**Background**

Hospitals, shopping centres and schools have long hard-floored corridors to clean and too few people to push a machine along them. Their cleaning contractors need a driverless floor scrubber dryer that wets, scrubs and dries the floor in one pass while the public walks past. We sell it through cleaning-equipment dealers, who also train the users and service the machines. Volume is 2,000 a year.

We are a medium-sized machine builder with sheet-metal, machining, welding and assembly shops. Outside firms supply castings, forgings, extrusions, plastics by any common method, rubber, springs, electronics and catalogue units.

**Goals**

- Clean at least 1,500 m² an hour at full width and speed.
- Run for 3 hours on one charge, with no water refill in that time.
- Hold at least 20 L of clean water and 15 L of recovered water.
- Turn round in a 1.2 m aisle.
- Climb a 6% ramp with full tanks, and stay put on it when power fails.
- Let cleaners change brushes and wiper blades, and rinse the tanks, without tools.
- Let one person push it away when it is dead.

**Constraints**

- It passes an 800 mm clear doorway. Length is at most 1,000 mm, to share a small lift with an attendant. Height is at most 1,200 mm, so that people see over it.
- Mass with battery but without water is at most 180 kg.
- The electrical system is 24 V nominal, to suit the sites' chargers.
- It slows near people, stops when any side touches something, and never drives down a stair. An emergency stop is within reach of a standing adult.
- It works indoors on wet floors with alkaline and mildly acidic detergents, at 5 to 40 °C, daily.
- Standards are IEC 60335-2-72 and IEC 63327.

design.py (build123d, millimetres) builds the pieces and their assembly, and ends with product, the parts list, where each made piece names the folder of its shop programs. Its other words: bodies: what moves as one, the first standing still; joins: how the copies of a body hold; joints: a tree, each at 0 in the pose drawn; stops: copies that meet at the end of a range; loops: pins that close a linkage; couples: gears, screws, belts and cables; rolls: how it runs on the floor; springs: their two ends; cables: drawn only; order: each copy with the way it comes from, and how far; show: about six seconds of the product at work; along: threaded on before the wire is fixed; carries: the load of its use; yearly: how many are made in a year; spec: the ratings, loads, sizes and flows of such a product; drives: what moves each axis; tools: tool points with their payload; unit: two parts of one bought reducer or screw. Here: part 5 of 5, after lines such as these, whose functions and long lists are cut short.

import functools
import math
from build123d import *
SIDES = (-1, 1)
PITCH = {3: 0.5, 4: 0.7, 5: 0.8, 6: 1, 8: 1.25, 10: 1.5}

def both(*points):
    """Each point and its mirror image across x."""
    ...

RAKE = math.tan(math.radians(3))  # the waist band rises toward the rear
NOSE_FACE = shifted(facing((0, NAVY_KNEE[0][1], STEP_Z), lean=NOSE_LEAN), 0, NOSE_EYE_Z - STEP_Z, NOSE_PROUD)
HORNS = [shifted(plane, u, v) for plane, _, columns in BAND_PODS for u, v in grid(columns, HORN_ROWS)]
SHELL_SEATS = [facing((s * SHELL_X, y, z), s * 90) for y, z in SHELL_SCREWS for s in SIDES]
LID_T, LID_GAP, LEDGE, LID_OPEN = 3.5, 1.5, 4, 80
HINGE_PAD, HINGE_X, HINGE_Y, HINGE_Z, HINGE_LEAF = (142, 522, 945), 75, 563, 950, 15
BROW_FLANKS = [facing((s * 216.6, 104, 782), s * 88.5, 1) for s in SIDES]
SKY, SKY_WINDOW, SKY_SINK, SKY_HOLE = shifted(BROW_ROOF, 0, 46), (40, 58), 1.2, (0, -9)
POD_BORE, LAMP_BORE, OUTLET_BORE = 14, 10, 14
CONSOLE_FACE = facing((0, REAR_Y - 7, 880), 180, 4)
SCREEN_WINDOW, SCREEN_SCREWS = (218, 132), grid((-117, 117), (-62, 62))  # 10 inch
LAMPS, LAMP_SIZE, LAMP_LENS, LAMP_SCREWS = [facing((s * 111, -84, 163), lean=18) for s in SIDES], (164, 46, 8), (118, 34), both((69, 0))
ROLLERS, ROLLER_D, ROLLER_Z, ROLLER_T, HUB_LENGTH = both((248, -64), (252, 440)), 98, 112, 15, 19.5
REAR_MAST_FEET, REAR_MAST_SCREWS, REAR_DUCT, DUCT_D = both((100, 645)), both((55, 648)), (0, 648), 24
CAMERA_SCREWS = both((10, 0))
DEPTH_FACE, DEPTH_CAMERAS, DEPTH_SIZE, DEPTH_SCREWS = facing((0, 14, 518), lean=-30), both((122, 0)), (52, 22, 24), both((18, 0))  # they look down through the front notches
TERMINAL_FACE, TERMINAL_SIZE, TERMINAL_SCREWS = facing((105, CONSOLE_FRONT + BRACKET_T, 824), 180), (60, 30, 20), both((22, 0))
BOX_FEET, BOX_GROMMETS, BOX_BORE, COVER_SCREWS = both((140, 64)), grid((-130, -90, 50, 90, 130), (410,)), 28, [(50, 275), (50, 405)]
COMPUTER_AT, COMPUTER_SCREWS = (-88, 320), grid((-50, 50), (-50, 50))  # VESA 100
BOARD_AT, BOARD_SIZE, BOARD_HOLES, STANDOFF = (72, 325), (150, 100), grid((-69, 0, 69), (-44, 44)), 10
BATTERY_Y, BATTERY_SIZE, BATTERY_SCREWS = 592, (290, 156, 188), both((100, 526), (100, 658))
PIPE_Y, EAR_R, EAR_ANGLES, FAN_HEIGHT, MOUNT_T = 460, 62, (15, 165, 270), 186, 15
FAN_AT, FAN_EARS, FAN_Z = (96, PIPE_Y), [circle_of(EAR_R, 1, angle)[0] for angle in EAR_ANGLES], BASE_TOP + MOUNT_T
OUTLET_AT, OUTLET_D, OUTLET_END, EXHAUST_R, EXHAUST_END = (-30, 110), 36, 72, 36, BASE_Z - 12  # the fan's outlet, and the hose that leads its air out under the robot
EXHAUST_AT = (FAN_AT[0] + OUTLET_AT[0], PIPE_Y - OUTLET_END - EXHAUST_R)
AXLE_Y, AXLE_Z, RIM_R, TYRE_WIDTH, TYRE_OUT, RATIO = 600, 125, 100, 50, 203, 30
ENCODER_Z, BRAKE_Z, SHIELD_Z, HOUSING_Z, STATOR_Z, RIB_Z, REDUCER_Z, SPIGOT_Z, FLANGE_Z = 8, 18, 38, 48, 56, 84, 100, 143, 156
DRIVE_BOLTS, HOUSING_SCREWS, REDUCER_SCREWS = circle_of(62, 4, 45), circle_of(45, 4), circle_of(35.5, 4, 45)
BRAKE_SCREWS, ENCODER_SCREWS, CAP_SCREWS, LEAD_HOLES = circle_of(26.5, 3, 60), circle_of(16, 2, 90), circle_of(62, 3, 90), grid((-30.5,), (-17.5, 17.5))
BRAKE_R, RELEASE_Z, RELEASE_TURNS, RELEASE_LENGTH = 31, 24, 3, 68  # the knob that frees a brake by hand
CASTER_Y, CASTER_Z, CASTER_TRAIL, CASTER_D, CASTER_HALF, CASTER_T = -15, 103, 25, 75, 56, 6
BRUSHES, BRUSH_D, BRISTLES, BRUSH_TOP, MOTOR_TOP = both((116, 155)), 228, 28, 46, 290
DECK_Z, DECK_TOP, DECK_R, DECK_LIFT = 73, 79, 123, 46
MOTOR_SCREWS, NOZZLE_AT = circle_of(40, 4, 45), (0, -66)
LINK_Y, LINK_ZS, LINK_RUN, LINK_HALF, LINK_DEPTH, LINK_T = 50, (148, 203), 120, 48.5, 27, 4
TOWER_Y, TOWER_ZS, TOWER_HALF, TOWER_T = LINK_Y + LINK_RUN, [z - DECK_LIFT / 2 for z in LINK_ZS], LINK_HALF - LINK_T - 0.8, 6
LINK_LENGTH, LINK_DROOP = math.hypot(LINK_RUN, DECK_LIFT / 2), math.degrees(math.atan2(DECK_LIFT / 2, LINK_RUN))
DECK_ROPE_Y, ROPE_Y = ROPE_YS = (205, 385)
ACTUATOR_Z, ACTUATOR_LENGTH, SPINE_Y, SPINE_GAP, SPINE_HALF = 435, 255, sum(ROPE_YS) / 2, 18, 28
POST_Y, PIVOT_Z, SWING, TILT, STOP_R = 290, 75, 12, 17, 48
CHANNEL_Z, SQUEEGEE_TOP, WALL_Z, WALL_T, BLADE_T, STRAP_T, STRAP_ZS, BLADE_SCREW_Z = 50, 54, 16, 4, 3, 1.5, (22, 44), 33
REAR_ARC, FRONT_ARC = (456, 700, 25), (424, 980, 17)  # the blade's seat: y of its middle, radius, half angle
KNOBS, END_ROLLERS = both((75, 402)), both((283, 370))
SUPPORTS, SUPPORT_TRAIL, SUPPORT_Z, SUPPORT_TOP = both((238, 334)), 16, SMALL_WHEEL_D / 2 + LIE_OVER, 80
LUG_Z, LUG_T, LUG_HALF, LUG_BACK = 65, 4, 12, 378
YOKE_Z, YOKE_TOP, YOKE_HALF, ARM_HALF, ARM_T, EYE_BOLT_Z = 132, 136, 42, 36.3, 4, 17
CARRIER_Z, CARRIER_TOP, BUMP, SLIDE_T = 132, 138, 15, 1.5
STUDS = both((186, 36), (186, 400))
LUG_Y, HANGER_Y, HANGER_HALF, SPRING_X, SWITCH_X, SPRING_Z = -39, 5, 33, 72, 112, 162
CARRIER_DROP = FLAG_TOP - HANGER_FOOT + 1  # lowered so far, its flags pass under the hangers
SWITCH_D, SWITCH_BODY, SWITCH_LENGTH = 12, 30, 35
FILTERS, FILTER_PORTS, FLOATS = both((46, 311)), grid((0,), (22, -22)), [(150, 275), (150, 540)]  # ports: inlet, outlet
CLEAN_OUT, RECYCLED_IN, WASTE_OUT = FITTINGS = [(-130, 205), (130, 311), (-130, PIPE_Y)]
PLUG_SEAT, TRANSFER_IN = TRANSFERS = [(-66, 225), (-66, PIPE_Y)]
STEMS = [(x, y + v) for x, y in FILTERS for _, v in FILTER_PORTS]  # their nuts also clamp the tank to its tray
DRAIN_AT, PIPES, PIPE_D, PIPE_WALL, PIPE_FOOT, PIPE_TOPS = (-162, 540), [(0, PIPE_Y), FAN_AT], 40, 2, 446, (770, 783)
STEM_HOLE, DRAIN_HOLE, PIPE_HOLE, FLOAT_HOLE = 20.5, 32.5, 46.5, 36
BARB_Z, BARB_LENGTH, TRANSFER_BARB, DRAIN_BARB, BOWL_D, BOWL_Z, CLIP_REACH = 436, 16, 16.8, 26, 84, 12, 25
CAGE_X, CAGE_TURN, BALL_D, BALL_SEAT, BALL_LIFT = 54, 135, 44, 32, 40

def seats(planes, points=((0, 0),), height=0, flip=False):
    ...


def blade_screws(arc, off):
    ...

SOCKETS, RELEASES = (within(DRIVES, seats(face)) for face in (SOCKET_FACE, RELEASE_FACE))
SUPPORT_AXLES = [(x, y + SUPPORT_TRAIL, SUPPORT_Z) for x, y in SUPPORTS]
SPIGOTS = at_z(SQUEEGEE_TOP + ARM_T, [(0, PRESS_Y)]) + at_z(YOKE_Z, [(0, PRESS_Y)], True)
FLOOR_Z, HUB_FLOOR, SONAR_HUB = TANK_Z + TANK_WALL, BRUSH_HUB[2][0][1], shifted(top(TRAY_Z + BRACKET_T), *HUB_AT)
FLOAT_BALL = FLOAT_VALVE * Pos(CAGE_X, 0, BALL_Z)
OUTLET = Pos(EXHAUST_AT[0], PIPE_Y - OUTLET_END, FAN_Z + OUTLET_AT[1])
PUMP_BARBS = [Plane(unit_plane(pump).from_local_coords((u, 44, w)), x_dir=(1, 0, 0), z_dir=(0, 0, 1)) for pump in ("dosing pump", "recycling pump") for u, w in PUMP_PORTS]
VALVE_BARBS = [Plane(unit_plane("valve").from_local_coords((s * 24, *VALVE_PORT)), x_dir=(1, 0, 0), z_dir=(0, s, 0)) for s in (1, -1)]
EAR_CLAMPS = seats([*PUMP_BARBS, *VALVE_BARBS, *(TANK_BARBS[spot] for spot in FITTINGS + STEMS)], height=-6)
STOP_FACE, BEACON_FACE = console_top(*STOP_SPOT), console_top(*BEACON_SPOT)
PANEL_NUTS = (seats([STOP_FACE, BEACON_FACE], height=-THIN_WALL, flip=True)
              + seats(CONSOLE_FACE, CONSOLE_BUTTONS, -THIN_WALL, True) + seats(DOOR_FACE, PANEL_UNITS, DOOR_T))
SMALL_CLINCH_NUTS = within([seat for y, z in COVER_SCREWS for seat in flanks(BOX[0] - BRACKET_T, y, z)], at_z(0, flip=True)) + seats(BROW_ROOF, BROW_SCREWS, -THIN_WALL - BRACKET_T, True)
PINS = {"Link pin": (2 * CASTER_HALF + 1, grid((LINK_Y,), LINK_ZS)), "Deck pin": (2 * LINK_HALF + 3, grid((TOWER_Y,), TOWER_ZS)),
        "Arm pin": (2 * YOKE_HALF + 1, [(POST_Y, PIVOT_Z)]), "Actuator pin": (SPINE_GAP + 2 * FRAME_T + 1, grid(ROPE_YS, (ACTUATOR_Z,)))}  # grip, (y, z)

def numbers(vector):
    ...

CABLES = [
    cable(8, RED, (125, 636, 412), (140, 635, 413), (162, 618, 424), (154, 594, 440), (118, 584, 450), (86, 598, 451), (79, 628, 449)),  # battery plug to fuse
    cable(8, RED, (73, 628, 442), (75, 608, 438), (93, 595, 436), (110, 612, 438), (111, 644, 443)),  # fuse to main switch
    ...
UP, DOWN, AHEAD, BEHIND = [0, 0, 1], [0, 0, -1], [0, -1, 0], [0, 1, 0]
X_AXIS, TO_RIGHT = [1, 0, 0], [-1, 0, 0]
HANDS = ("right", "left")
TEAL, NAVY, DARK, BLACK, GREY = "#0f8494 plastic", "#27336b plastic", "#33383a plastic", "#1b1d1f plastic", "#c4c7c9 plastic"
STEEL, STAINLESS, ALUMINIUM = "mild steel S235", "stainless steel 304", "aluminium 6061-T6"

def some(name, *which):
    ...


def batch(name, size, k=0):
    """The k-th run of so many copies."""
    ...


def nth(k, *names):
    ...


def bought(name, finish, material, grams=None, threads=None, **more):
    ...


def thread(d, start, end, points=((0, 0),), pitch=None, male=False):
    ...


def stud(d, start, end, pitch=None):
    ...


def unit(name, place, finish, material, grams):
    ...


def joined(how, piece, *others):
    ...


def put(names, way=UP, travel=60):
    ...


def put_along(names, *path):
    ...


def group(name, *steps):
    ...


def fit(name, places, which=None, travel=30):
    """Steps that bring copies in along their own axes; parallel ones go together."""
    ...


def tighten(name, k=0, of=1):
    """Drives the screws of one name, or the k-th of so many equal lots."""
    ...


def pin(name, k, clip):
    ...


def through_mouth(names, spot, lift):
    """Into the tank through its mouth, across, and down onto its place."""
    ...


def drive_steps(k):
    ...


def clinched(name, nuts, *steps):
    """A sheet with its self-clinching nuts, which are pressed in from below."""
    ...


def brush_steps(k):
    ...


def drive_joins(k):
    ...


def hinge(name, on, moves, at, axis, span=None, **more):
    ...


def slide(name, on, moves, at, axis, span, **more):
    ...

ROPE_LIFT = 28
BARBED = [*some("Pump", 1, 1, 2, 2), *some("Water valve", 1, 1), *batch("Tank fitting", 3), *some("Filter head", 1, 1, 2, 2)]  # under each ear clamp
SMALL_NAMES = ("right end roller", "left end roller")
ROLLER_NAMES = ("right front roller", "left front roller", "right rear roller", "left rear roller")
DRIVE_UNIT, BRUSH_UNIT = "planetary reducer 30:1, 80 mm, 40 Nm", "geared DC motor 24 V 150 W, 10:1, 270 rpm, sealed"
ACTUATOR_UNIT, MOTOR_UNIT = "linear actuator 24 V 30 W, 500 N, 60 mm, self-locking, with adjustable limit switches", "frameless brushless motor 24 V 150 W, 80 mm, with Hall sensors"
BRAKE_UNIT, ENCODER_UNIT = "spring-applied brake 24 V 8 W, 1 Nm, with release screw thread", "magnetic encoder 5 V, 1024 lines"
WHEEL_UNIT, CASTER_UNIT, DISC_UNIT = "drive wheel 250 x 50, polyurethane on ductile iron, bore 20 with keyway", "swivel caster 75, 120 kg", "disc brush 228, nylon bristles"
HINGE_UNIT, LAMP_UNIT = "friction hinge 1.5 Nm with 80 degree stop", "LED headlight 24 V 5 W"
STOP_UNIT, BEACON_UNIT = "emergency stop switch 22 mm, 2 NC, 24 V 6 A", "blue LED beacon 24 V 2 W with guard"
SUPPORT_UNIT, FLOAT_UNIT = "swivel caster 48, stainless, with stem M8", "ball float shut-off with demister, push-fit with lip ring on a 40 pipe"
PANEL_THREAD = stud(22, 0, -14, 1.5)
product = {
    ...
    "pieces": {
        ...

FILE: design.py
        **{f"{name} clamp": bought(kind, "stainless steel", STAINLESS) for name, kind in (("Ear", "ear clamp 11"), ("Transfer", "hose clamp DIN 3017 16-25"),
           ("Drain", "hose clamp DIN 3017 25-40"), ("Exhaust", "hose clamp DIN 3017 32-50"), ("Cuff", "hose clamp DIN 3017 40-60"))},
        **{f"{name} grommet": bought(f"rubber grommet for a {hole} hole", "black rubber", "rubber EPDM") for name, hole in (("Motor", OUTLET_BORE), ("Float", FLOAT_HOLE))},
        **{f"{name} grommet": bought(f"slit rubber grommet for a {hole} hole", "black rubber", "rubber EPDM") for name, hole in (("Base", 18), ("Box", BOX_BORE), ("Duct", DUCT_D))},
        "Motor socket": bought("hybrid motor socket M16 x 1, IP67, 3 x 20 A and 9 signal poles", "nickel", "brass C360", 22, stud(16, 0, -7, 1) + stud(15, 1.5, 8, 1)),
        "Motor plug": bought("angled hybrid motor plug, IP67, keyed, with coupling ring M15 x 1", "nickel", "zinc", 45, thread(15, 1.5, 8.5, pitch=1)),
        "Release knob": bought("brake release screw M6 with star knob 28", "#c0281e plastic", STAINLESS, 32, stud(6, -8, 3)),
        "Stator": bought(MOTOR_UNIT, "copper", "electrical steel M400-50A", 680),
        "Rotor": bought(MOTOR_UNIT, "nickel", "electrical steel M400-50A", 320),
        "Reducer case": bought(DRIVE_UNIT, "blackened steel", "alloy steel 42CrMo4", 780, thread(4, SPIGOT_Z, SPIGOT_Z - 15, REDUCER_SCREWS)),
        "Sun gear": bought(DRIVE_UNIT, "steel", "case-hardening steel 16MnCr5", 15),
        "Planet carrier": bought(DRIVE_UNIT, "steel", "case-hardening steel 16MnCr5", 520),
        "Brake": bought(BRAKE_UNIT, "zinc steel", STEEL, 360, thread(3, BRAKE_Z, BRAKE_Z + 8, ENCODER_SCREWS)
                        + [{**thread(6, 0, 0)[0], "from": [BRAKE_R, 0, RELEASE_Z], "to": [BRAKE_R - 14, 0, RELEASE_Z]}]),
        "Brake hub": bought(BRAKE_UNIT, "steel", "steel C45", 22),
        "Encoder": bought(ENCODER_UNIT, BLACK, "PBT-GF30", 18),
        "Encoder disc": bought(ENCODER_UNIT, "aluminium", ALUMINIUM, 6),
        "Wheel centre": bought(WHEEL_UNIT, "grey paint", "ductile iron", 3700, thread(4, TYRE_OUT, TYRE_OUT - 9, CAP_SCREWS)),
        "Tyre": bought(WHEEL_UNIT, "#b9bcbe rubber", "TPU", 1050),
        "Caster plate": bought(CASTER_UNIT, "zinc steel", STEEL, 270),
        "Caster fork": bought(CASTER_UNIT, "zinc steel", STEEL, 290),
        "Caster wheel": bought(CASTER_UNIT, GREY, "PA6", 140),
        "Support stem": bought(SUPPORT_UNIT, "stainless steel", STAINLESS, 35, stud(8, 62, SUPPORT_TOP)),
        "Support fork": bought(SUPPORT_UNIT, "stainless steel", STAINLESS, 45),
        "Support wheel": bought(SUPPORT_UNIT, GREY, "TPU", 30),
        "Brush motor": bought(BRUSH_UNIT, "black paint", "aluminium A380", 4100, thread(6, DECK_TOP, DECK_TOP + 12, MOTOR_SCREWS)),
        "Brush shaft": bought(BRUSH_UNIT, "stainless steel", "stainless steel 420", 110, thread(6, 56.5, 73)),
        "Brush block": bought(DISC_UNIT, BLACK, "PP", 480),
        "Brush keeper": bought(DISC_UNIT, "stainless steel", "stainless steel 430", 40),
        "Bristles": bought(DISC_UNIT, "#d8d8d0 plastic", "PA6", 180),
        "Nozzle": bought("hose nipple M10 x 1 for 8 mm tube", "brass", "brass C360", None, stud(10, 0, -8, 1)),
        "Actuator": bought(ACTUATOR_UNIT, "aluminium", "aluminium A380", 900),
        "Actuator rod": bought(ACTUATOR_UNIT, "chrome", "hardened shaft steel", 200),
        "Bumper switch": bought("inductive switch M12 x 1, flush, 24 V, PNP, NO, 2 mm", "nickel", "brass C360", 25, stud(SWITCH_D, 0, SWITCH_BODY, 1)),
        "Headlight": bought(LAMP_UNIT, BLACK, "aluminium A380", 110),
        "Headlight lens": bought(LAMP_UNIT, "#f2f4ff plastic", "PC", 25),
        "Battery": bought("lithium iron phosphate battery 24 V 80 Ah, sealed, with protection board, thermistor and socket", "#2f4f7f paint", "steel DC01", 19500,
                          thread(8, 0, 14, [(x, y - BATTERY_Y) for x, y in BATTERY_SCREWS])),
        "Battery plug": bought("keyed two-pole battery plug 24 V 120 A, with shrouded contacts", "#c0281e plastic", "PC", 60),
        "Traction driver": unit("two-axis brushless servo driver 24 V, 2 x 25 A, CAN, with brake outputs on their own supply, enable and forward enable", "traction driver", "aluminium", ALUMINIUM, 750),
        "Brush driver": unit("five-channel motor driver 24 V, 3 x 25 A and 2 x 5 A reversing, CAN, with enable", "brush driver", "aluminium", ALUMINIUM, 750),
        "Converter": unit("DC converter 24 V to 12 V, 120 W", "converter", "aluminium", ALUMINIUM, 280),
        "Contactor": unit("contactor 24 V 100 A, coil 3 W", "contactor", BLACK, "PBT-GF30", 320),
        "Charge relay": unit("contactor 24 V 100 A, coil 3 W", "charge relay", BLACK, "PBT-GF30", 320),
        "Return bar": unit("covered bus bar 150 A", "return bar", BLACK, "PBT-GF30", 90),
        "Fuse holder": bought("panel fuse holder 22 mm with 60 A fuse", BLACK, "PBT-GF30", 45, PANEL_THREAD),
        "Control fuse": bought("panel fuse holder 22 mm with 15 A fuse", BLACK, "PBT-GF30", 45, PANEL_THREAD),
        "Pump": unit("diaphragm pump 24 V 25 W, 2 l/min, with bypass at 2 bar", "dosing pump", BLACK, "PP", 620),
        "Water valve": unit("solenoid valve 24 V 5 W, normally closed", "valve", BLACK, "PA6-GF30", 130),
        "Suction fan": bought("bypass suction fan 24 V 280 W, 12 kPa, with silencer", "zinc steel", "steel DC01", 2000),
        "Fan mount": bought("rubber mount 20 x 15, M6", "black rubber", "rubber NR", 16, stud(6, 0, -8) + thread(6, MOUNT_T, MOUNT_T - 8)),
        **{name: bought("push-on hose cuff 40 x 45", "black rubber", "rubber EPDM") for name in ("Fan cuff", "Hose cuff")},
        "Exhaust hose": bought("hose elbow 35, 90 degrees, legs 54 and 147", "black rubber", "rubber EPDM"),
        "Computer": bought("fanless navigation computer 12 V 30 W, with inertial sensor and radio", "#303234 paint", ALUMINIUM, 1100, thread(4, 0, 9, COMPUTER_SCREWS)),
        "Low scanner": bought("laser scanner 12 V 4 W, 270 degrees, with warning field and protective field contact", BLACK, "PC", 250),
        "Depth camera": bought("USB depth camera 5 V 2 W, 0.1 to 3 m", BLACK, ALUMINIUM, 60, thread(3, 0, 7, DEPTH_SCREWS)),
        "Sonar hub": bought("ultrasonic controller 5 V 1 W, twelve channels, RS-485", BLACK, "ABS", 90),
        "Console terminal": bought("distribution box 24 V 4 A, with one trunk socket and six keyed sockets", BLACK, "PA6", 45, thread(4, 0, 9, TERMINAL_SCREWS)),
        "Main switch": bought("battery main switch 24 V 100 A, 22 mm", "#c0281e plastic", "PA6-GF30", 90, PANEL_THREAD),
        "Charge socket": bought("charging socket 29 V 60 A, 22 mm, with cap, pilot pin and NC interlock contact", BLACK, "PA6-GF30", 45, PANEL_THREAD),
        "Tank fitting": bought("spin-weld fitting with barb 8 and thread M16 x 1.5", BLACK, "HDPE", None, thread(16, 6, -6, pitch=1.5)),
        "Transfer fitting": bought("spin-weld fitting with barb 16 and plug seat", BLACK, "HDPE"),
        "Drain fitting": bought("spin-weld fitting with barb 25", BLACK, "HDPE"),
        "Pipe flange": bought("spin-weld sleeve for a 40 pipe", BLACK, "HDPE"),
        "Strainer": bought("mesh strainer 40 x 50, M16 x 1.5", "stainless steel", STAINLESS, 45, stud(16, 0, -10, 1.5)),
        "Transfer plug": bought("rubber plug for a 16 seat, with long grip", "black rubber", "rubber EPDM"),
        "Float sensor": bought("float level sensor 340, reed chain, 5 V, push-in", "stainless steel", STAINLESS, 120),
        "Filter head": bought("filter head for 10 inch cartridges, two M20 stems", BLACK, "PP", None,
                              thread(20, 0, BARB_Z + BARB_LENGTH - FLOOR_Z, FILTER_PORTS, 1.5, True) + stud(BOWL_D - 6, BOWL_Z, BOWL_Z + 16, 3)),
        "Filter bowl": bought("clear filter bowl 10 inch, with hexagon 24", "clear", "SAN", None, thread(BOWL_D - 6, BOWL_Z, BOWL_Z + 16, pitch=3)),
        "Coarse cartridge": bought("pleated cartridge 10 inch, 50 microns", "#e8ecef plastic", "PP", 130),
        "Fine cartridge": bought("pleated cartridge 10 inch, 30 microns", "#e8ecef plastic", "PP", 130),
        "Inlet elbow": bought("push-fit elbow 40 with lip ring, EN 1451", "#70767a plastic", "PP"),
        "Filter bag": bought("mesh filter bag with elastic collar", "#e4e4dc fabric", "fabric", 40),
        "Float valve": bought(FLOAT_UNIT, BLACK, "PP", 70),
        "Float ball": bought(FLOAT_UNIT, "#e8ecef plastic", "PP", 14),
        "Hose clip": bought("pipe clip 32, M5", BLACK, "PA6", None, thread(5, 0, CLIP_REACH - 17)),
        "Drain cap": bought("drain hose cuff 32 with cap", BLACK, "PP", 45),
        "Nose sensor": bought("ultrasonic sensor M18 x 1, 5 V, RS-485", "#4a4e52 plastic", "PBT-GF30", 25, stud(18, 0, -32, 1)),
        "Ultrasonic horn": bought("ultrasonic transducer 40 kHz with horn, M24 x 1.5, 5 V, with plug", BLACK, "ABS", 14, stud(24, 0, -17, 1.5)),
        "Pod sensor": bought("ultrasonic sensor 14 mm, 5 V, RS-485", "#8a8e92 plastic", "ABS", 8),
        "Side marker": bought("LED marker lamp 24 V 0.3 W", "#a9adb2 plastic", "PC", 5),
        "Front camera": bought("USB camera 5 V 1.5 W", BLACK, ALUMINIUM, 45, thread(3, 0, 7, CAMERA_SCREWS)),
        "Sky camera": bought("USB camera 5 V 1.5 W, side view", BLACK, ALUMINIUM, 45, thread(3, 0, 7, CAMERA_SCREWS)),
        "Sky glass": bought("tinted cover glass 40 x 58 x 1.2", "#5c6468 glass", "glass"),
        "Light strip": bought("blue LED strip 24 V 6 W, self-adhesive", "#4060ff plastic", "silicone", 20),
        "Screen": bought("touch screen 10 inch, 12 V 8 W", "#101214 plastic", "glass", 620, thread(3, 0, -8, SCREEN_SCREWS)),
        "Stop switch": bought(STOP_UNIT, "#e8c81e plastic", "PA6", 45, PANEL_THREAD),
        "Stop button": bought(STOP_UNIT, "#d0201c plastic", "PA6", 15),
        "Beacon base": bought(BEACON_UNIT, "#14183a plastic", "ABS", 45, PANEL_THREAD),
        "Beacon lens": bought(BEACON_UNIT, "#2030d8 plastic", "PC", 15),
        "Mode button": bought("lit push button 22 mm, 24 V", "stainless steel", STAINLESS, 30, PANEL_THREAD),
        "Key switch": bought("key switch 22 mm, 24 V", "chrome", "zinc", 50, PANEL_THREAD),
        "Fixed leaf": bought(HINGE_UNIT, "blackened steel", "zinc", 32, thread(4, -5, -1, both((12, HINGE_LEAF)))),
        "Lid leaf": bought(HINGE_UNIT, "blackened steel", "zinc", 24, thread(4, -5, -1, both((12, -HINGE_LEAF))))},
    "bodies": {
        "frame": ["Base plate-1"],
        **{f"{hand} wheel": [*nth(k + 1, "Axle", "Planet carrier", "Wheel centre", "Tyre", "End washer", "Large lock washer", "Wheel screw", "Hub cap", "Axle key", "Wheel key"),
                             *batch("Axle bearing inner ring", 2, k), *batch("Hub cap screw", 3, k)] for k, hand in enumerate(HANDS)},
        **{f"{hand} rotor": [*nth(k + 1, "Rotor shaft", "Rotor", "Sun gear", "Brake hub", "Encoder disc"), *batch("Rotor bearing inner ring", 2, k), *batch("Rotor key", 2, k)] for k, hand in enumerate(HANDS)},
        "caster": ["Caster fork-1"], "caster wheel": ["Caster wheel-1"],
        "lower link": ["Deck link-1", *batch("Pivot bush", 4)], "upper link": ["Deck link-2", *batch("Pivot bush", 4, 1)],
        "deck": [*nth(1, "Deck plate", "Eye bolt", "Lock nut"), *(copy for k in (1, 2) for copy in nth(k, "Deck tower", "Deck rim", "Splash skirt", "Skirt strap", "Brush motor", "Nozzle", "Deck pin")),
                 *batch("Skirt screw", 8), *batch("Brush motor screw", 8), *some("Pin clip", 3, 4)],
        **{f"{hand} brush": [*nth(k + 1, "Brush shaft", "Brush hub", "Hub washer", "Small lock washer", "Brush hub screw", "Brush block", "Brush keeper", "Bristles"),
                             *batch("Drive pin", 3, k), *batch("Brush magnet", 3, k)] for k, hand in enumerate(HANDS)},
        "deck rod": ["Actuator rod-1"], "squeegee rod": ["Actuator rod-2"],
        "yoke": ["Yoke-1", "Yoke sleeve-1", "Stop plate-1", *batch("Yoke bush", 2), *nth(2, "Spring spigot", "Spigot screw"), "Arm pin-1", "Pin clip-5"],
        "squeegee": [*nth(1, "Squeegee arm", "Squeegee top", "Hose stub", "Hose cuff", "Rear wall", "Rear blade", "Rear strap", "Front wall", "Front blade", "Front strap", "Spring spigot", "Spigot screw"),
                     "Eye bolt-2", *some("Lock nut", 2, 3, 4), *some("Pivot bush", 9, 10), *batch("Star knob", 2), *batch("Knob nut", 2), *batch("Thumb screw", 10), *batch("Wheel lug", 2),
                     *batch("Support stem", 2), *batch("Support nut", 2), *batch("Roller screw", 2)],
        **{f"{hand} {piece.lower()}": [f"{piece}-{k}"] for k, hand in enumerate(HANDS, 1) for piece in ("Support fork", "Support wheel", "Release knob")},
        "float": ["Float ball-1"],
        **{name: [f"Small wheel-{k}"] for k, name in enumerate(SMALL_NAMES, 1)},
        "bumper": ["Bumper carrier-1", "Bumper-1", *batch("Bumper screw", 4), *some("Roller screw", 3, 4, 5, 6), *batch("Headlight", 2), *batch("Headlight lens", 2),
                   *batch("Headlight screw", 4), *batch("Headlight nut", 4)],
        **{name: [f"Roller-{k}"] for k, name in enumerate(ROLLER_NAMES, 1)},
        "lid": ["Lid-1", *batch("Lid leaf", 2), *batch("Hinge screw", 4, 1), *batch("Tether eye", 2, 1), *batch("Tether screw", 2, 1)]},
    "joins": [
        *joined("weld", "Base plate-1", *nth(1, "Left frame", "Right frame", "Cheek tie", "Caster bracket"), *batch("Actuator collar", 2), *batch("Drive cheek", 2), *batch("Spring hanger", 2)),
        *joined("weld", "Cheek tie-1", *batch("Drive cheek", 2)), *joined("weld", "Deck plate-1", *batch("Deck tower", 2), *batch("Deck rim", 2)),
        *joined("weld", "Yoke sleeve-1", "Yoke-1", "Stop plate-1"), *joined("weld", "Rear mast-1", *batch("Mast rib", 2)), *([*nth(k, "Spring guide", "Spring hanger"), "weld"] for k in (1, 2)),
        *joined("weld", "Squeegee top-1", *nth(1, "Hose stub", "Rear wall", "Front wall"), *batch("Wheel lug", 2), *batch("Knob nut", 2)),
        *drive_joins(0), *drive_joins(1),
        *joined("press", "Deck link-1", *batch("Pivot bush", 4)), *joined("press", "Deck link-2", *batch("Pivot bush", 4, 1)), *joined("press", "Squeegee arm-1", *some("Pivot bush", 9, 10)),
        *joined("press", "Yoke sleeve-1", *batch("Yoke bush", 2)),
        *([f"Pin clip-{clip}", copy, "snap"] for clip, copy in enumerate((copy for name, (_, spots) in PINS.items() for copy in batch(name, len(spots))), 1)),
        *joined("snap", "Base plate-1", *batch("Base grommet", 4)), *joined("snap", "Electronics box-1", *batch("Box grommet", len(BOX_GROMMETS))), *joined("snap", "Tank-1", *batch("Float grommet", 2)),
        *joined("press", "Electronics box-1", *batch("Board standoff", len(BOARD_HOLES))),
        *joined("press", "Electronics box-1", *batch("Small clinch nut", 4)), *joined("press", "Camera bracket-1", *some("Small clinch nut", 5, 6)),
        *([f"Large clinch nut-{k}", f"{sheet}-1", "press"] for k, sheet in enumerate(["Right frame", "Left frame"] * 2 + ["Front mast"] * 2 + ["Rear mast"] * 2, 1)),
        *joined("weld", "Tank-1", *batch("Tank fitting", 3), *batch("Transfer fitting", 2), *batch("Pipe flange", 2), "Drain fitting-1"),
        ["Suction pipe-1", "Pipe flange-1", "weld"], ["Air pipe-1", "Pipe flange-2", "weld"], *([*nth(k, "Float sensor", "Float grommet"), "press"] for k in (1, 2)),
        *joined("press", "Suction fan-1", "Fan cuff-1", "Exhaust hose-1"), ["Float valve-1", "Air pipe-1", "press"], ["Battery plug-1", "Battery-1", "press"],
        *joined("clamp", "Fan cuff-1", *batch("Cuff clamp", 2)), ["Cuff clamp-3", "Hose cuff-2", "clamp"], ["Exhaust clamp-1", "Exhaust hose-1", "clamp"],
        *([f"Ear clamp-{k}", copy, "clamp"] for k, copy in enumerate(BARBED, 1)), *([*nth(k, "Transfer clamp", "Transfer fitting"), "clamp"] for k in (1, 2)), ["Drain clamp-1", "Drain fitting-1", "clamp"],
        ["Hose cuff-1", "Hose stub-1", "press"], ["Hose cuff-2", "Suction pipe-1", "press"], ["Inlet elbow-1", "Suction pipe-1", "press"], ["Transfer plug-1", "Transfer fitting-1", "press"],
        ["Filter bag-1", "Inlet elbow-1", "press"],  # its collar is stretched over the spigot and tied with a cord
        ["Coarse cartridge-1", "Filter head-1", "press"], ["Fine cartridge-1", "Filter head-2", "press"],
        ["Cover gasket-1", "Tank cover-1", "glue"], ["Cover gasket-1", "Tank-1", "rests"], ["Drain cap-1", "Hose clip-1", "clamp"],
        *joined("weld", "Electronics box-1", *batch("Weld nut", 2)), *joined("weld", "Console bracket-1", *batch("Weld nut", 2, 1)),
        *([f"Duct grommet-{k}", f"{wall}-1", "press"] for k, wall in enumerate(("Tank tray", "Rear mast", "Hood", "Hood"), 1)),
        *([*nth(k, "Pod sensor", "Sensor pod"), "glue"] for k in (1, 2)),
        *joined("glue", "Brow-1", *batch("Side marker", 2)), ["Sky glass-1", "Brow-1", "glue"], ["Light strip-1", "Light arch-1", "glue"]],
    "joints": [
        *(hinge(f"{hand} {part}", "frame", f"{hand} {part}", (s * x, AXLE_Y, AXLE_Z), X_AXIS) for s, hand in zip(SIDES, HANDS) for part, x in (("wheel", FLANGE_Z), ("rotor", RIB_Z))),
        hinge("caster swivel", "frame", "caster", (0, CASTER_Y, CASTER_Z - 14), UP),
        hinge("caster wheel", "caster", "caster wheel", (0, CASTER_Y + CASTER_TRAIL, CASTER_D / 2), X_AXIS),
        *(hinge(name, "frame", name, (0, LINK_Y, z), X_AXIS) for name, z in zip(("lower link", "upper link"), LINK_ZS)),
        hinge("deck pivot", "lower link", "deck", (0, TOWER_Y, TOWER_ZS[0]), X_AXIS),
        # both rods run on downward to the end of their 60, which only slackens the ropes, for worn brushes and hollows in the floor
        slide("deck lift", "frame", "deck rod", (0, DECK_ROPE_Y, ACTUATOR_Z - 150), UP, [0, DECK_LIFT]),
        slide("squeegee lift", "frame", "squeegee rod", (0, ROPE_Y, ACTUATOR_Z - 150), UP, [0, ROPE_LIFT]),
        *(hinge(f"{hand} brush", "deck", f"{hand} brush", (*spot, DECK_TOP), UP) for hand, spot in zip(HANDS, BRUSHES)),
        hinge("squeegee swing", "frame", "yoke", (0, POST_Y, YOKE_TOP + 40), UP, [-SWING, SWING]),  # any further, and the raised squeegee would meet the tyres
        hinge("squeegee tilt", "yoke", "squeegee", (0, POST_Y, PIVOT_Z), X_AXIS, [0, TILT]),
        *(hinge(f"{hand} support swivel", "squeegee", f"{hand} support fork", (*spot, LUG_Z - 12), UP) for hand, spot in zip(HANDS, SUPPORTS)),
        *(hinge(f"{hand} support wheel", f"{hand} support fork", f"{hand} support wheel", axle, X_AXIS) for hand, axle in zip(HANDS, SUPPORT_AXLES)),
        *(hinge(name, "squeegee", name, (*spot, SQUEEGEE_TOP), UP) for name, spot in zip(SMALL_NAMES, END_ROLLERS)),
        slide("bumper", "frame", "bumper", (0, STUDS[0][1], CARRIER_Z), BEHIND, [0, BUMP]),
        *(hinge(name, "bumper", name, (*spot, ROLLER_Z), UP) for name, spot in zip(ROLLER_NAMES, ROLLERS)),
        *({**hinge(f"{hand} brake release", "frame", f"{hand} release knob", seat.position, AHEAD, [-360 * 9, 360 * RELEASE_TURNS],
                    pitch=PITCH[6], comes_out=True, holds_by=nth(k, "Release knob", "Motor grommet")), "type": "screw"} for k, (hand, seat) in enumerate(zip(HANDS, RELEASES), 1)),
        slide("float", "frame", "float", FLOAT_BALL.position, UP, [0, BALL_LIFT], holds_by="load"),
        hinge("lid", "frame", "lid", (0, HINGE_Y, HINGE_Z), TO_RIGHT, [0, LID_OPEN], holds_by=["Fixed leaf-1", "Lid leaf-1"])],
    "loops": [{"between": ["upper link", "deck"], "at": [0, TOWER_Y, TOWER_ZS[1]], "axis": X_AXIS}],
    "couples": [*({"follows": f"{hand} rotor", "drive": f"{hand} wheel", "ratio": RATIO, "between": nth(k, "Sun gear", "Planet carrier"), "unit": True} for k, hand in enumerate(HANDS, 1)),
                # the ropes only pull, and these two ratios are means over the stroke
                {"follows": "deck pivot", "drive": "deck lift", "ratio": round(-2 * LINK_DROOP / DECK_LIFT, 3), "cable": True},
                {"follows": "squeegee tilt", "drive": "squeegee lift", "ratio": round(TILT / ROPE_LIFT, 3), "cable": True}],
    "stops": [*({"joint": "squeegee swing", "at": s * SWING, "between": ["Stop plate-1", "Stop screw-1"]} for s in SIDES),
              *({"joint": "bumper", "at": end, "between": ["Bumper carrier-1", "Guide stud-1"]} for end in (0, BUMP)),
              *({"joint": "float", "at": end, "between": ["Float ball-1", "Float valve-1"]} for end in (0, BALL_LIFT)),
              *({"joint": f"{hand} brake release", "at": 360 * RELEASE_TURNS, "between": nth(k, "Release knob", "Brake")} for k, hand in enumerate(HANDS, 1)),
              {"joint": "lid", "at": 0, "between": ["Lid-1", "Hood-1"]}, {"joint": "lid", "at": LID_OPEN, "between": ["Lid leaf-1", "Fixed leaf-1"]}],
    "springs": [*({"copy": f"Bumper spring-{k}", "from": ["frame", [s * SPRING_X, HANGER_Y, SPRING_Z]], "to": ["bumper", [s * SPRING_X, LUG_Y, SPRING_Z]]} for k, s in enumerate(SIDES, 1)),
                {"copy": "Squeegee spring-1", "from": ["squeegee", numbers(SPIGOTS[0].position)], "to": ["yoke", numbers(SPIGOTS[1].position)]}],
    "drives": [*({"joint": f"{hand} wheel", "by": nth(k, "Stator", "Rotor"), "rated": 15, "peak": 35, "speed": 504, "brake": True} for k, hand in enumerate(HANDS, 1)),
               *({"joint": f"{hand} brush", "by": nth(k, "Brush motor", "Brush shaft"), "rated": 4.5, "peak": 9, "speed": 1620} for k, hand in enumerate(HANDS, 1)),
               # the actuators have no brake: their screws lock themselves
               *({"joint": joint, "by": nth(k, "Actuator", "Actuator rod"), "rated": 500, "peak": 600, "speed": 10, "brake": True} for k, joint in enumerate(("deck lift", "squeegee lift"), 1))],
    "tools": [{"on": "Tank-1", "at": [0, FILTERS[0][1], 620], "payload_kg": 30}],
    "rolls": {"along": AHEAD, "wheels": [["right wheel", "Tyre-1"], ["left wheel", "Tyre-2"], ["caster wheel", "Caster wheel-1"]]},
    "cables": CABLES,
    "order": [
        {"put": ["Base plate-1"]}, clinched("Right frame", (1, 3)), clinched("Left frame", (2, 4)), put("@right frame"), put("@left frame"), put(batch("Actuator collar", 2)),
        put([*batch("Drive cheek", 2), "Caster bracket-1", *batch("Spring hanger", 2)], DOWN), put("Cheek tie-1", DOWN), put(batch("Spring guide", 2), AHEAD, 40),
        put(batch("Base grommet", 4), UP, 20), put([*batch("Guide stud", 4), "Swing post-1"], DOWN), put_along(some("Stud screw", 1, 2), (0, 0, 260)), *(put_along(f"Stud screw-{k}", (0, 0, 30), (-s * 60, 0, 0), (0, 0, 260)) for k, s in enumerate(SIDES, 3)),
        *tighten("Post screw"), *tighten("Stop screw"),
        group("electronics", put("Electronics box-1"), put(batch("Weld nut", 2), UP, 10), *fit("Small clinch nut", SMALL_CLINCH_NUTS, range(1, 5), 10), put(batch("Board standoff", len(BOARD_HOLES)), BEHIND, 20), put(batch("Box grommet", len(BOX_GROMMETS)), BEHIND, 20),
              put(nth(1, "Computer", "Controller board"), AHEAD), *tighten("Computer screw"), *tighten("Board screw")),
        put("@electronics", AHEAD, 160), *tighten("Box screw"), put("Low scanner-1", UP, 40), *tighten("Scanner screw"), put("Electronics cover-1", AHEAD, 120), *tighten("Cover screw"),
        put(nth(1, "Traction driver", "Brush driver", "Converter", "Contactor", "Charge relay", "Return bar"), TO_RIGHT), put([*batch("Pump", 2), "Water valve-1"], X_AXIS), *tighten("Unit screw"),
        *(put_along(f"Ear clamp-{k}", barb.z_dir * 12, (60, 0, 0), (0, 0, 160)) for k, barb in enumerate(PUMP_BARBS + VALVE_BARBS, 1)),
        put("Hose clip-2", X_AXIS, 20), *tighten("Clip screw", 1, 2), *fit("Shell spacer", seats(SHELL_SEATS)),
        group("exhaust", put("Exhaust hose-1"), put("Exhaust clamp-1", BEHIND, 20)),
        group("fan", put("Suction fan-1"), put("@exhaust", AHEAD, 30), put("Fan cuff-1"), put(batch("Cuff clamp", 2))),
        put(batch("Fan mount", 3), UP, 20), put("@fan", UP, 280), *tighten("Fan screw"),
        *(put(nth(k, "Actuator", "Actuator rod"), UP, 320) for k in (1, 2)), put(batch("Spine", 2), UP, 240), *tighten("Spine screw"), *pin("Actuator pin", 1, 6), *pin("Actuator pin", 2, 7),
        put(batch("Bumper switch", 2), AHEAD, 40), put(batch("Switch nut", 2), AHEAD, 40),
        put(nth(1, "Caster plate", "Caster fork", "Caster wheel"), DOWN), *tighten("Caster screw"),
        *drive_steps(0), *drive_steps(1),
        *(group(f"{hand} hub", put(f"Brush hub-{k + 1}"), put(batch("Drive pin", 3, k) + batch("Brush magnet", 3, k), DOWN, 20)) for k, hand in enumerate(HANDS)),
        *(group(name, put(f"Deck link-{k + 1}"), put(some("Pivot bush", 4 * k + 1, 4 * k + 3), TO_RIGHT, 15), put(some("Pivot bush", 4 * k + 2, 4 * k + 4), X_AXIS, 15)) for k, name in enumerate(("lower link", "upper link"))),
        group("deck", put("Deck plate-1"), put(batch("Deck tower", 2)), put(batch("Deck rim", 2), DOWN), put("@lower link", AHEAD), *pin("Deck pin", 1, 3), put("@upper link", AHEAD),
              *pin("Deck pin", 2, 4), put("Eye bolt-1", UP, 20), put("Lock nut-1", DOWN, 15), *brush_steps(0), *brush_steps(1)),
        put_along("@deck", (0, 0, -480)), *pin("Link pin", 1, 1), *pin("Link pin", 2, 2),
        group("yoke", put("Yoke-1"), put("Yoke sleeve-1"), put("Stop plate-1", UP, 20), put("Yoke bush-1", DOWN, 90), put("Yoke bush-2", UP, 30),
              put("Spring spigot-2", DOWN, 20), *tighten("Spigot screw", 1, 2)),
        put("@yoke", DOWN, 130), put("End washer-3", DOWN, 80), put("Large lock washer-3", DOWN, 80), *tighten("Yoke screw"),
        group("arm", put("Squeegee arm-1"), put("Pivot bush-9", TO_RIGHT, 15), put("Pivot bush-10", X_AXIS, 15), put("Eye bolt-2", UP, 20), put("Lock nut-2", DOWN, 15),
              put("Spring spigot-1", UP, 20), *tighten("Spigot screw", 0, 2)),
        put("Squeegee spring-1", DOWN, 30), put("@arm", DOWN), *pin("Arm pin", 1, 5),
        group("squeegee", put("Squeegee top-1"), put("Hose stub-1"), put([*nth(1, "Rear wall", "Front wall"), *batch("Wheel lug", 2), *batch("Knob nut", 2)], DOWN), put(nth(1, "Rear blade", "Front blade"), DOWN),
              put(nth(1, "Rear strap", "Front strap"), DOWN), put(batch("Small wheel", 2), UP, 30), put(batch("Roller screw", 2), UP, 40), put(some("Lock nut", 3, 4), DOWN, 50),
              *fit("Thumb screw", blade_screws(REAR_ARC, 1) + blade_screws(FRONT_ARC, -1), travel=12),
              *(put(nth(k, "Support stem", "Support fork", "Support wheel"), DOWN) for k in (1, 2)), put(batch("Support nut", 2), UP, 15), put("Hose cuff-1")),
        group("bumper", put("Bumper-1"), *(put(nth(k, "Headlight", "Headlight lens"), lamp.z_dir) for k, lamp in enumerate(LAMPS, 1)), *tighten("Headlight screw"),
              put(batch("Headlight nut", 4), -LAMPS[0].z_dir, 15), put("Bumper carrier-1", DOWN, 160), *tighten("Bumper screw"),
              *(put(some("Roller", k, k + 2), [s, 0, 0], 110) for k, s in enumerate(SIDES, 1)), put(some("Roller screw", 3, 4, 5, 6), DOWN, 40)),
        group("inlet", put("Inlet elbow-1"), put("Filter bag-1", TO_RIGHT, 30)),
        *(group(f"{name} head", put(f"Filter head-{k + 1}"), put(batch("Stem seal", 2, k), DOWN, 50)) for k, name in enumerate(("coarse", "fine"))),
        group("depth cameras", put("Depth bracket-1"), put(batch("Depth camera", 2), DEPTH_FACE.z_dir, 20), *tighten("Depth screw")),

        group("tank", put("Tank-1"), put([*batch("Tank fitting", 3), *batch("Transfer fitting", 2), *batch("Pipe flange", 2), "Drain fitting-1"], DOWN, 40),
              put("Air pipe-1", DOWN, 340), put_along(nth(1, "Float valve", "Float ball"), (0, 0, 14), (-40, -19, 0), (0, 0, 200)), put("Suction pipe-1", DOWN, 330),
              through_mouth("Strainer-1", CLEAN_OUT, 14), through_mouth("Strainer-2", WASTE_OUT, 14), through_mouth("Transfer plug-1", PLUG_SEAT, 14), put("@inlet", UP, 300),
              put("Tank mat-1", DOWN), put("Tank tray-1", DOWN), put("@coarse head", UP, 420), put("@fine head", UP, 420), put(batch("Stem nut", len(STEMS)), DOWN, 40),
              put(nth(1, "Fine cartridge", "Coarse cartridge"), UP, 380), put(batch("Filter bowl", 2), UP, 380), put(batch("Float grommet", 2), UP, 20), put(batch("Float sensor", 2), UP, 360),
              put("Hose cuff-2", DOWN), put(["Cuff clamp-3", "Drain clamp-1", *batch("Transfer clamp", 2), *some("Ear clamp", *range(7, len(EAR_CLAMPS) + 1))], DOWN, 50),
              put("@depth cameras"), put("Sonar hub-1"), *tighten("Hub screw")),
        put("@tank", UP, 80), *tighten("Tray screw"),  # the clamp on the fan's cuff is tightened from behind, before the battery goes in
        put(batch("Band spacer", 4), UP, 60), put(batch("Shell rest", 2), UP, 100),
        group("waist band", put("Waist band-1"), *fit("Ultrasonic horn", seats(HORNS)), *fit("Horn nut", seats(HORNS, flip=True), travel=20)), put("@waist band", UP, 400), *tighten("Band screw"),
        clinched("Front mast", (5, 6)), clinched("Rear mast", (7, 8), put(batch("Mast rib", 2), BEHIND, 70)),
        put("@front mast", UP, 400), put("@rear mast", UP, 400), *tighten("Mast screw"), put(some("Duct grommet", 1, 2), UP, 20),
        group("panel", put("Rear panel-1"), put(nth(1, "Control fuse", "Fuse holder", "Main switch", "Charge socket"), BEHIND), put(some("Panel nut", 5, 6, 7, 8), AHEAD)),
        put("@panel", BEHIND), *tighten("Panel screw"),
        put("Battery-1", BEHIND, 220), *tighten("Battery screw"), put_along("Battery plug-1", (16, 0, 0), (0, 80, 0)), put("Rear door-1", BEHIND), *tighten("Door screw"),
        group("tank cover", put("Tank cover-1"), put("Cover gasket-1", DOWN, 20)), put("@tank cover"),
        group("hood", put("Hood-1"), put("Lid-1"), *(put(nth(k, "Fixed leaf", "Lid leaf")) for k in (1, 2)), *tighten("Hinge screw"),
              put(batch("Tether eye", 4), DOWN, 10), *tighten("Tether screw"), put("Hose clip-1", BEHIND, 20), *tighten("Clip screw", 0, 2)),
        put("@hood", UP, 340), put("Drain cap-1"), put("Handle-1", BEHIND, 100),
        group("cameras", put("Camera bracket-1"), *fit("Small clinch nut", SMALL_CLINCH_NUTS, (5, 6), 10), put([*batch("Front camera", 2), "Sky camera-1"], AHEAD), *tighten("Camera screw")), put("@cameras"),
        group("console bracket", put("Console bracket-1"), put(batch("Weld nut", 2, 1), -CONSOLE_FACE.z_dir, 10), put("Console terminal-1", BEHIND, 20), *tighten("Terminal screw")),
        group("arch", put("Light arch-1"), put("Light strip-1", BEHIND, 30), put(batch("Sensor pod", 2), AHEAD, 20), *tighten("Pod screw"), put(batch("Pod sensor", 2), AHEAD, 25),
              put("@console bracket", BEHIND, 20), *tighten("Arch screw")),
        put("@arch", UP, 200), *tighten("Hood screw"), *tighten("Handle screw"), put(some("Duct grommet", 3, 4), UP, 14),
        group("brow", put("Brow-1"), put("Sky glass-1", SKY.z_dir, 10), *fit("Side marker", seats(BROW_FLANKS))), put("@brow", AHEAD, 140), *tighten("Brow screw"),
        group("console", put("Console-1"), put("Screen-1", AHEAD), *tighten("Screen screw"), put(nth(1, "Stop switch", "Stop button"), STOP_FACE.z_dir),
              put(nth(1, "Beacon base", "Beacon lens"), BEACON_FACE.z_dir), put(nth(1, "Mode button", "Key switch"), CONSOLE_FACE.z_dir), *fit("Panel nut", PANEL_NUTS, range(1, 5), 40)),
        put("@console", BEHIND, 100), *tighten("Console screw"),
        # what comes off for service goes on last
        group("lower shell", put("Lower shell-1"), put("Sensor spacer-1", NOSE_FACE.z_dir, 10), put("Nose housing-1", AHEAD, 30), put("Nose sensor-1", NOSE_FACE.z_dir, 40),
              put("Nose sensor nut-1", -NOSE_FACE.z_dir, 30)),
        put("@lower shell", Vector(0, -1, -RAKE).normalized(), 820), *tighten("Shell screw"),
        put(batch("Bumper spring", 2), AHEAD, 100), put_along("@bumper", (0, 0, -CARRIER_DROP), (0, -700, 0)),
        *(put_along(washers, (0, 0, -20), (0, -12, 0), (0, 0, -120)) for washers in (batch("Slide washer", 4), batch("Wide washer", 4))), put(batch("Carrier screw", 4), DOWN, 140),
        put("@squeegee", DOWN, 120), put(batch("Star knob", 2), UP, 20),
        *(put(nth(k, "Brush block", "Brush keeper", "Bristles"), DOWN) for k in (1, 2))],
    "show": [{"move": {"deck lift": DECK_LIFT, "squeegee lift": ROPE_LIFT, "lid": LID_OPEN}, "seconds": 1.2}, {"move": {"deck lift": 0, "squeegee lift": 0, "lid": 0}, "seconds": 1.2},
             {"light": True, "seconds": 0.4},
             {"move": {"roll": 400, "right brush": 1080, "left brush": -1080, "squeegee swing": SWING}, "seconds": 1.6, "steady": True},
             {"move": {"roll": 800, "right brush": 2160, "left brush": -2160, "squeegee swing": 0}, "seconds": 1.6, "steady": True}],
    "carries": [{"on": ["Tank-1"], "newtons": 420}],
    "spec": {"size": [620, 860, 1020], "grams": 150000,
             # Mean draw in scrubbing: fan 280 W, brushes 2 x 90, traction 2 x 25, computer, screen and sensors 66, pumps and valve 30, lamps 18, brakes 16; the battery holds 2050 Wh
             "volts": 24, "watts": 640, "run_hours": 3,
             "flows": [{"of": "water", "in": [*CLEAN_OUT, FLOOR_Z + 30], "out": [*CLEAN_OUT, BARB_Z + 2], "bore": 5},
                       {"of": "water", "in": [*TRANSFER_IN, FLOOR_Z + 10], "out": [*TRANSFER_IN, BARB_Z + 2], "bore": 11},
                       {"of": "water", "in": [*STEMS[0], BARB_Z + 2], "out": [FILTERS[0][0], FILTERS[0][1] + 34, FLOOR_Z + 100], "bore": 3},
                       {"of": "water", "in": [*FILTERS[0], FLOOR_Z + 100], "out": [*STEMS[1], BARB_Z + 2], "bore": 5},
                       {"of": "water", "in": [*PIPES[0], PIPE_FOOT + 3], "out": [PIPES[0][0] - 44, PIPE_Y, PIPE_TOPS[0] + 22], "bore": 30},
                       {"of": "air", "in": [0, PIPE_Y + 90, PIPE_TOPS[1]], "out": [*FAN_AT, PIPE_FOOT - 30], "open": {"float": 0}, "shut": {"float": BALL_LIFT}, "bore": 22},
                       {"of": "air", "in": numbers(OUTLET.position), "out": [*EXHAUST_AT, EXHAUST_END + 3], "bore": 28},
                       {"of": "water", "in": [*DRAIN_AT, FLOOR_Z + 4], "out": [*DRAIN_AT, BARB_Z + 2], "bore": 18}]}}
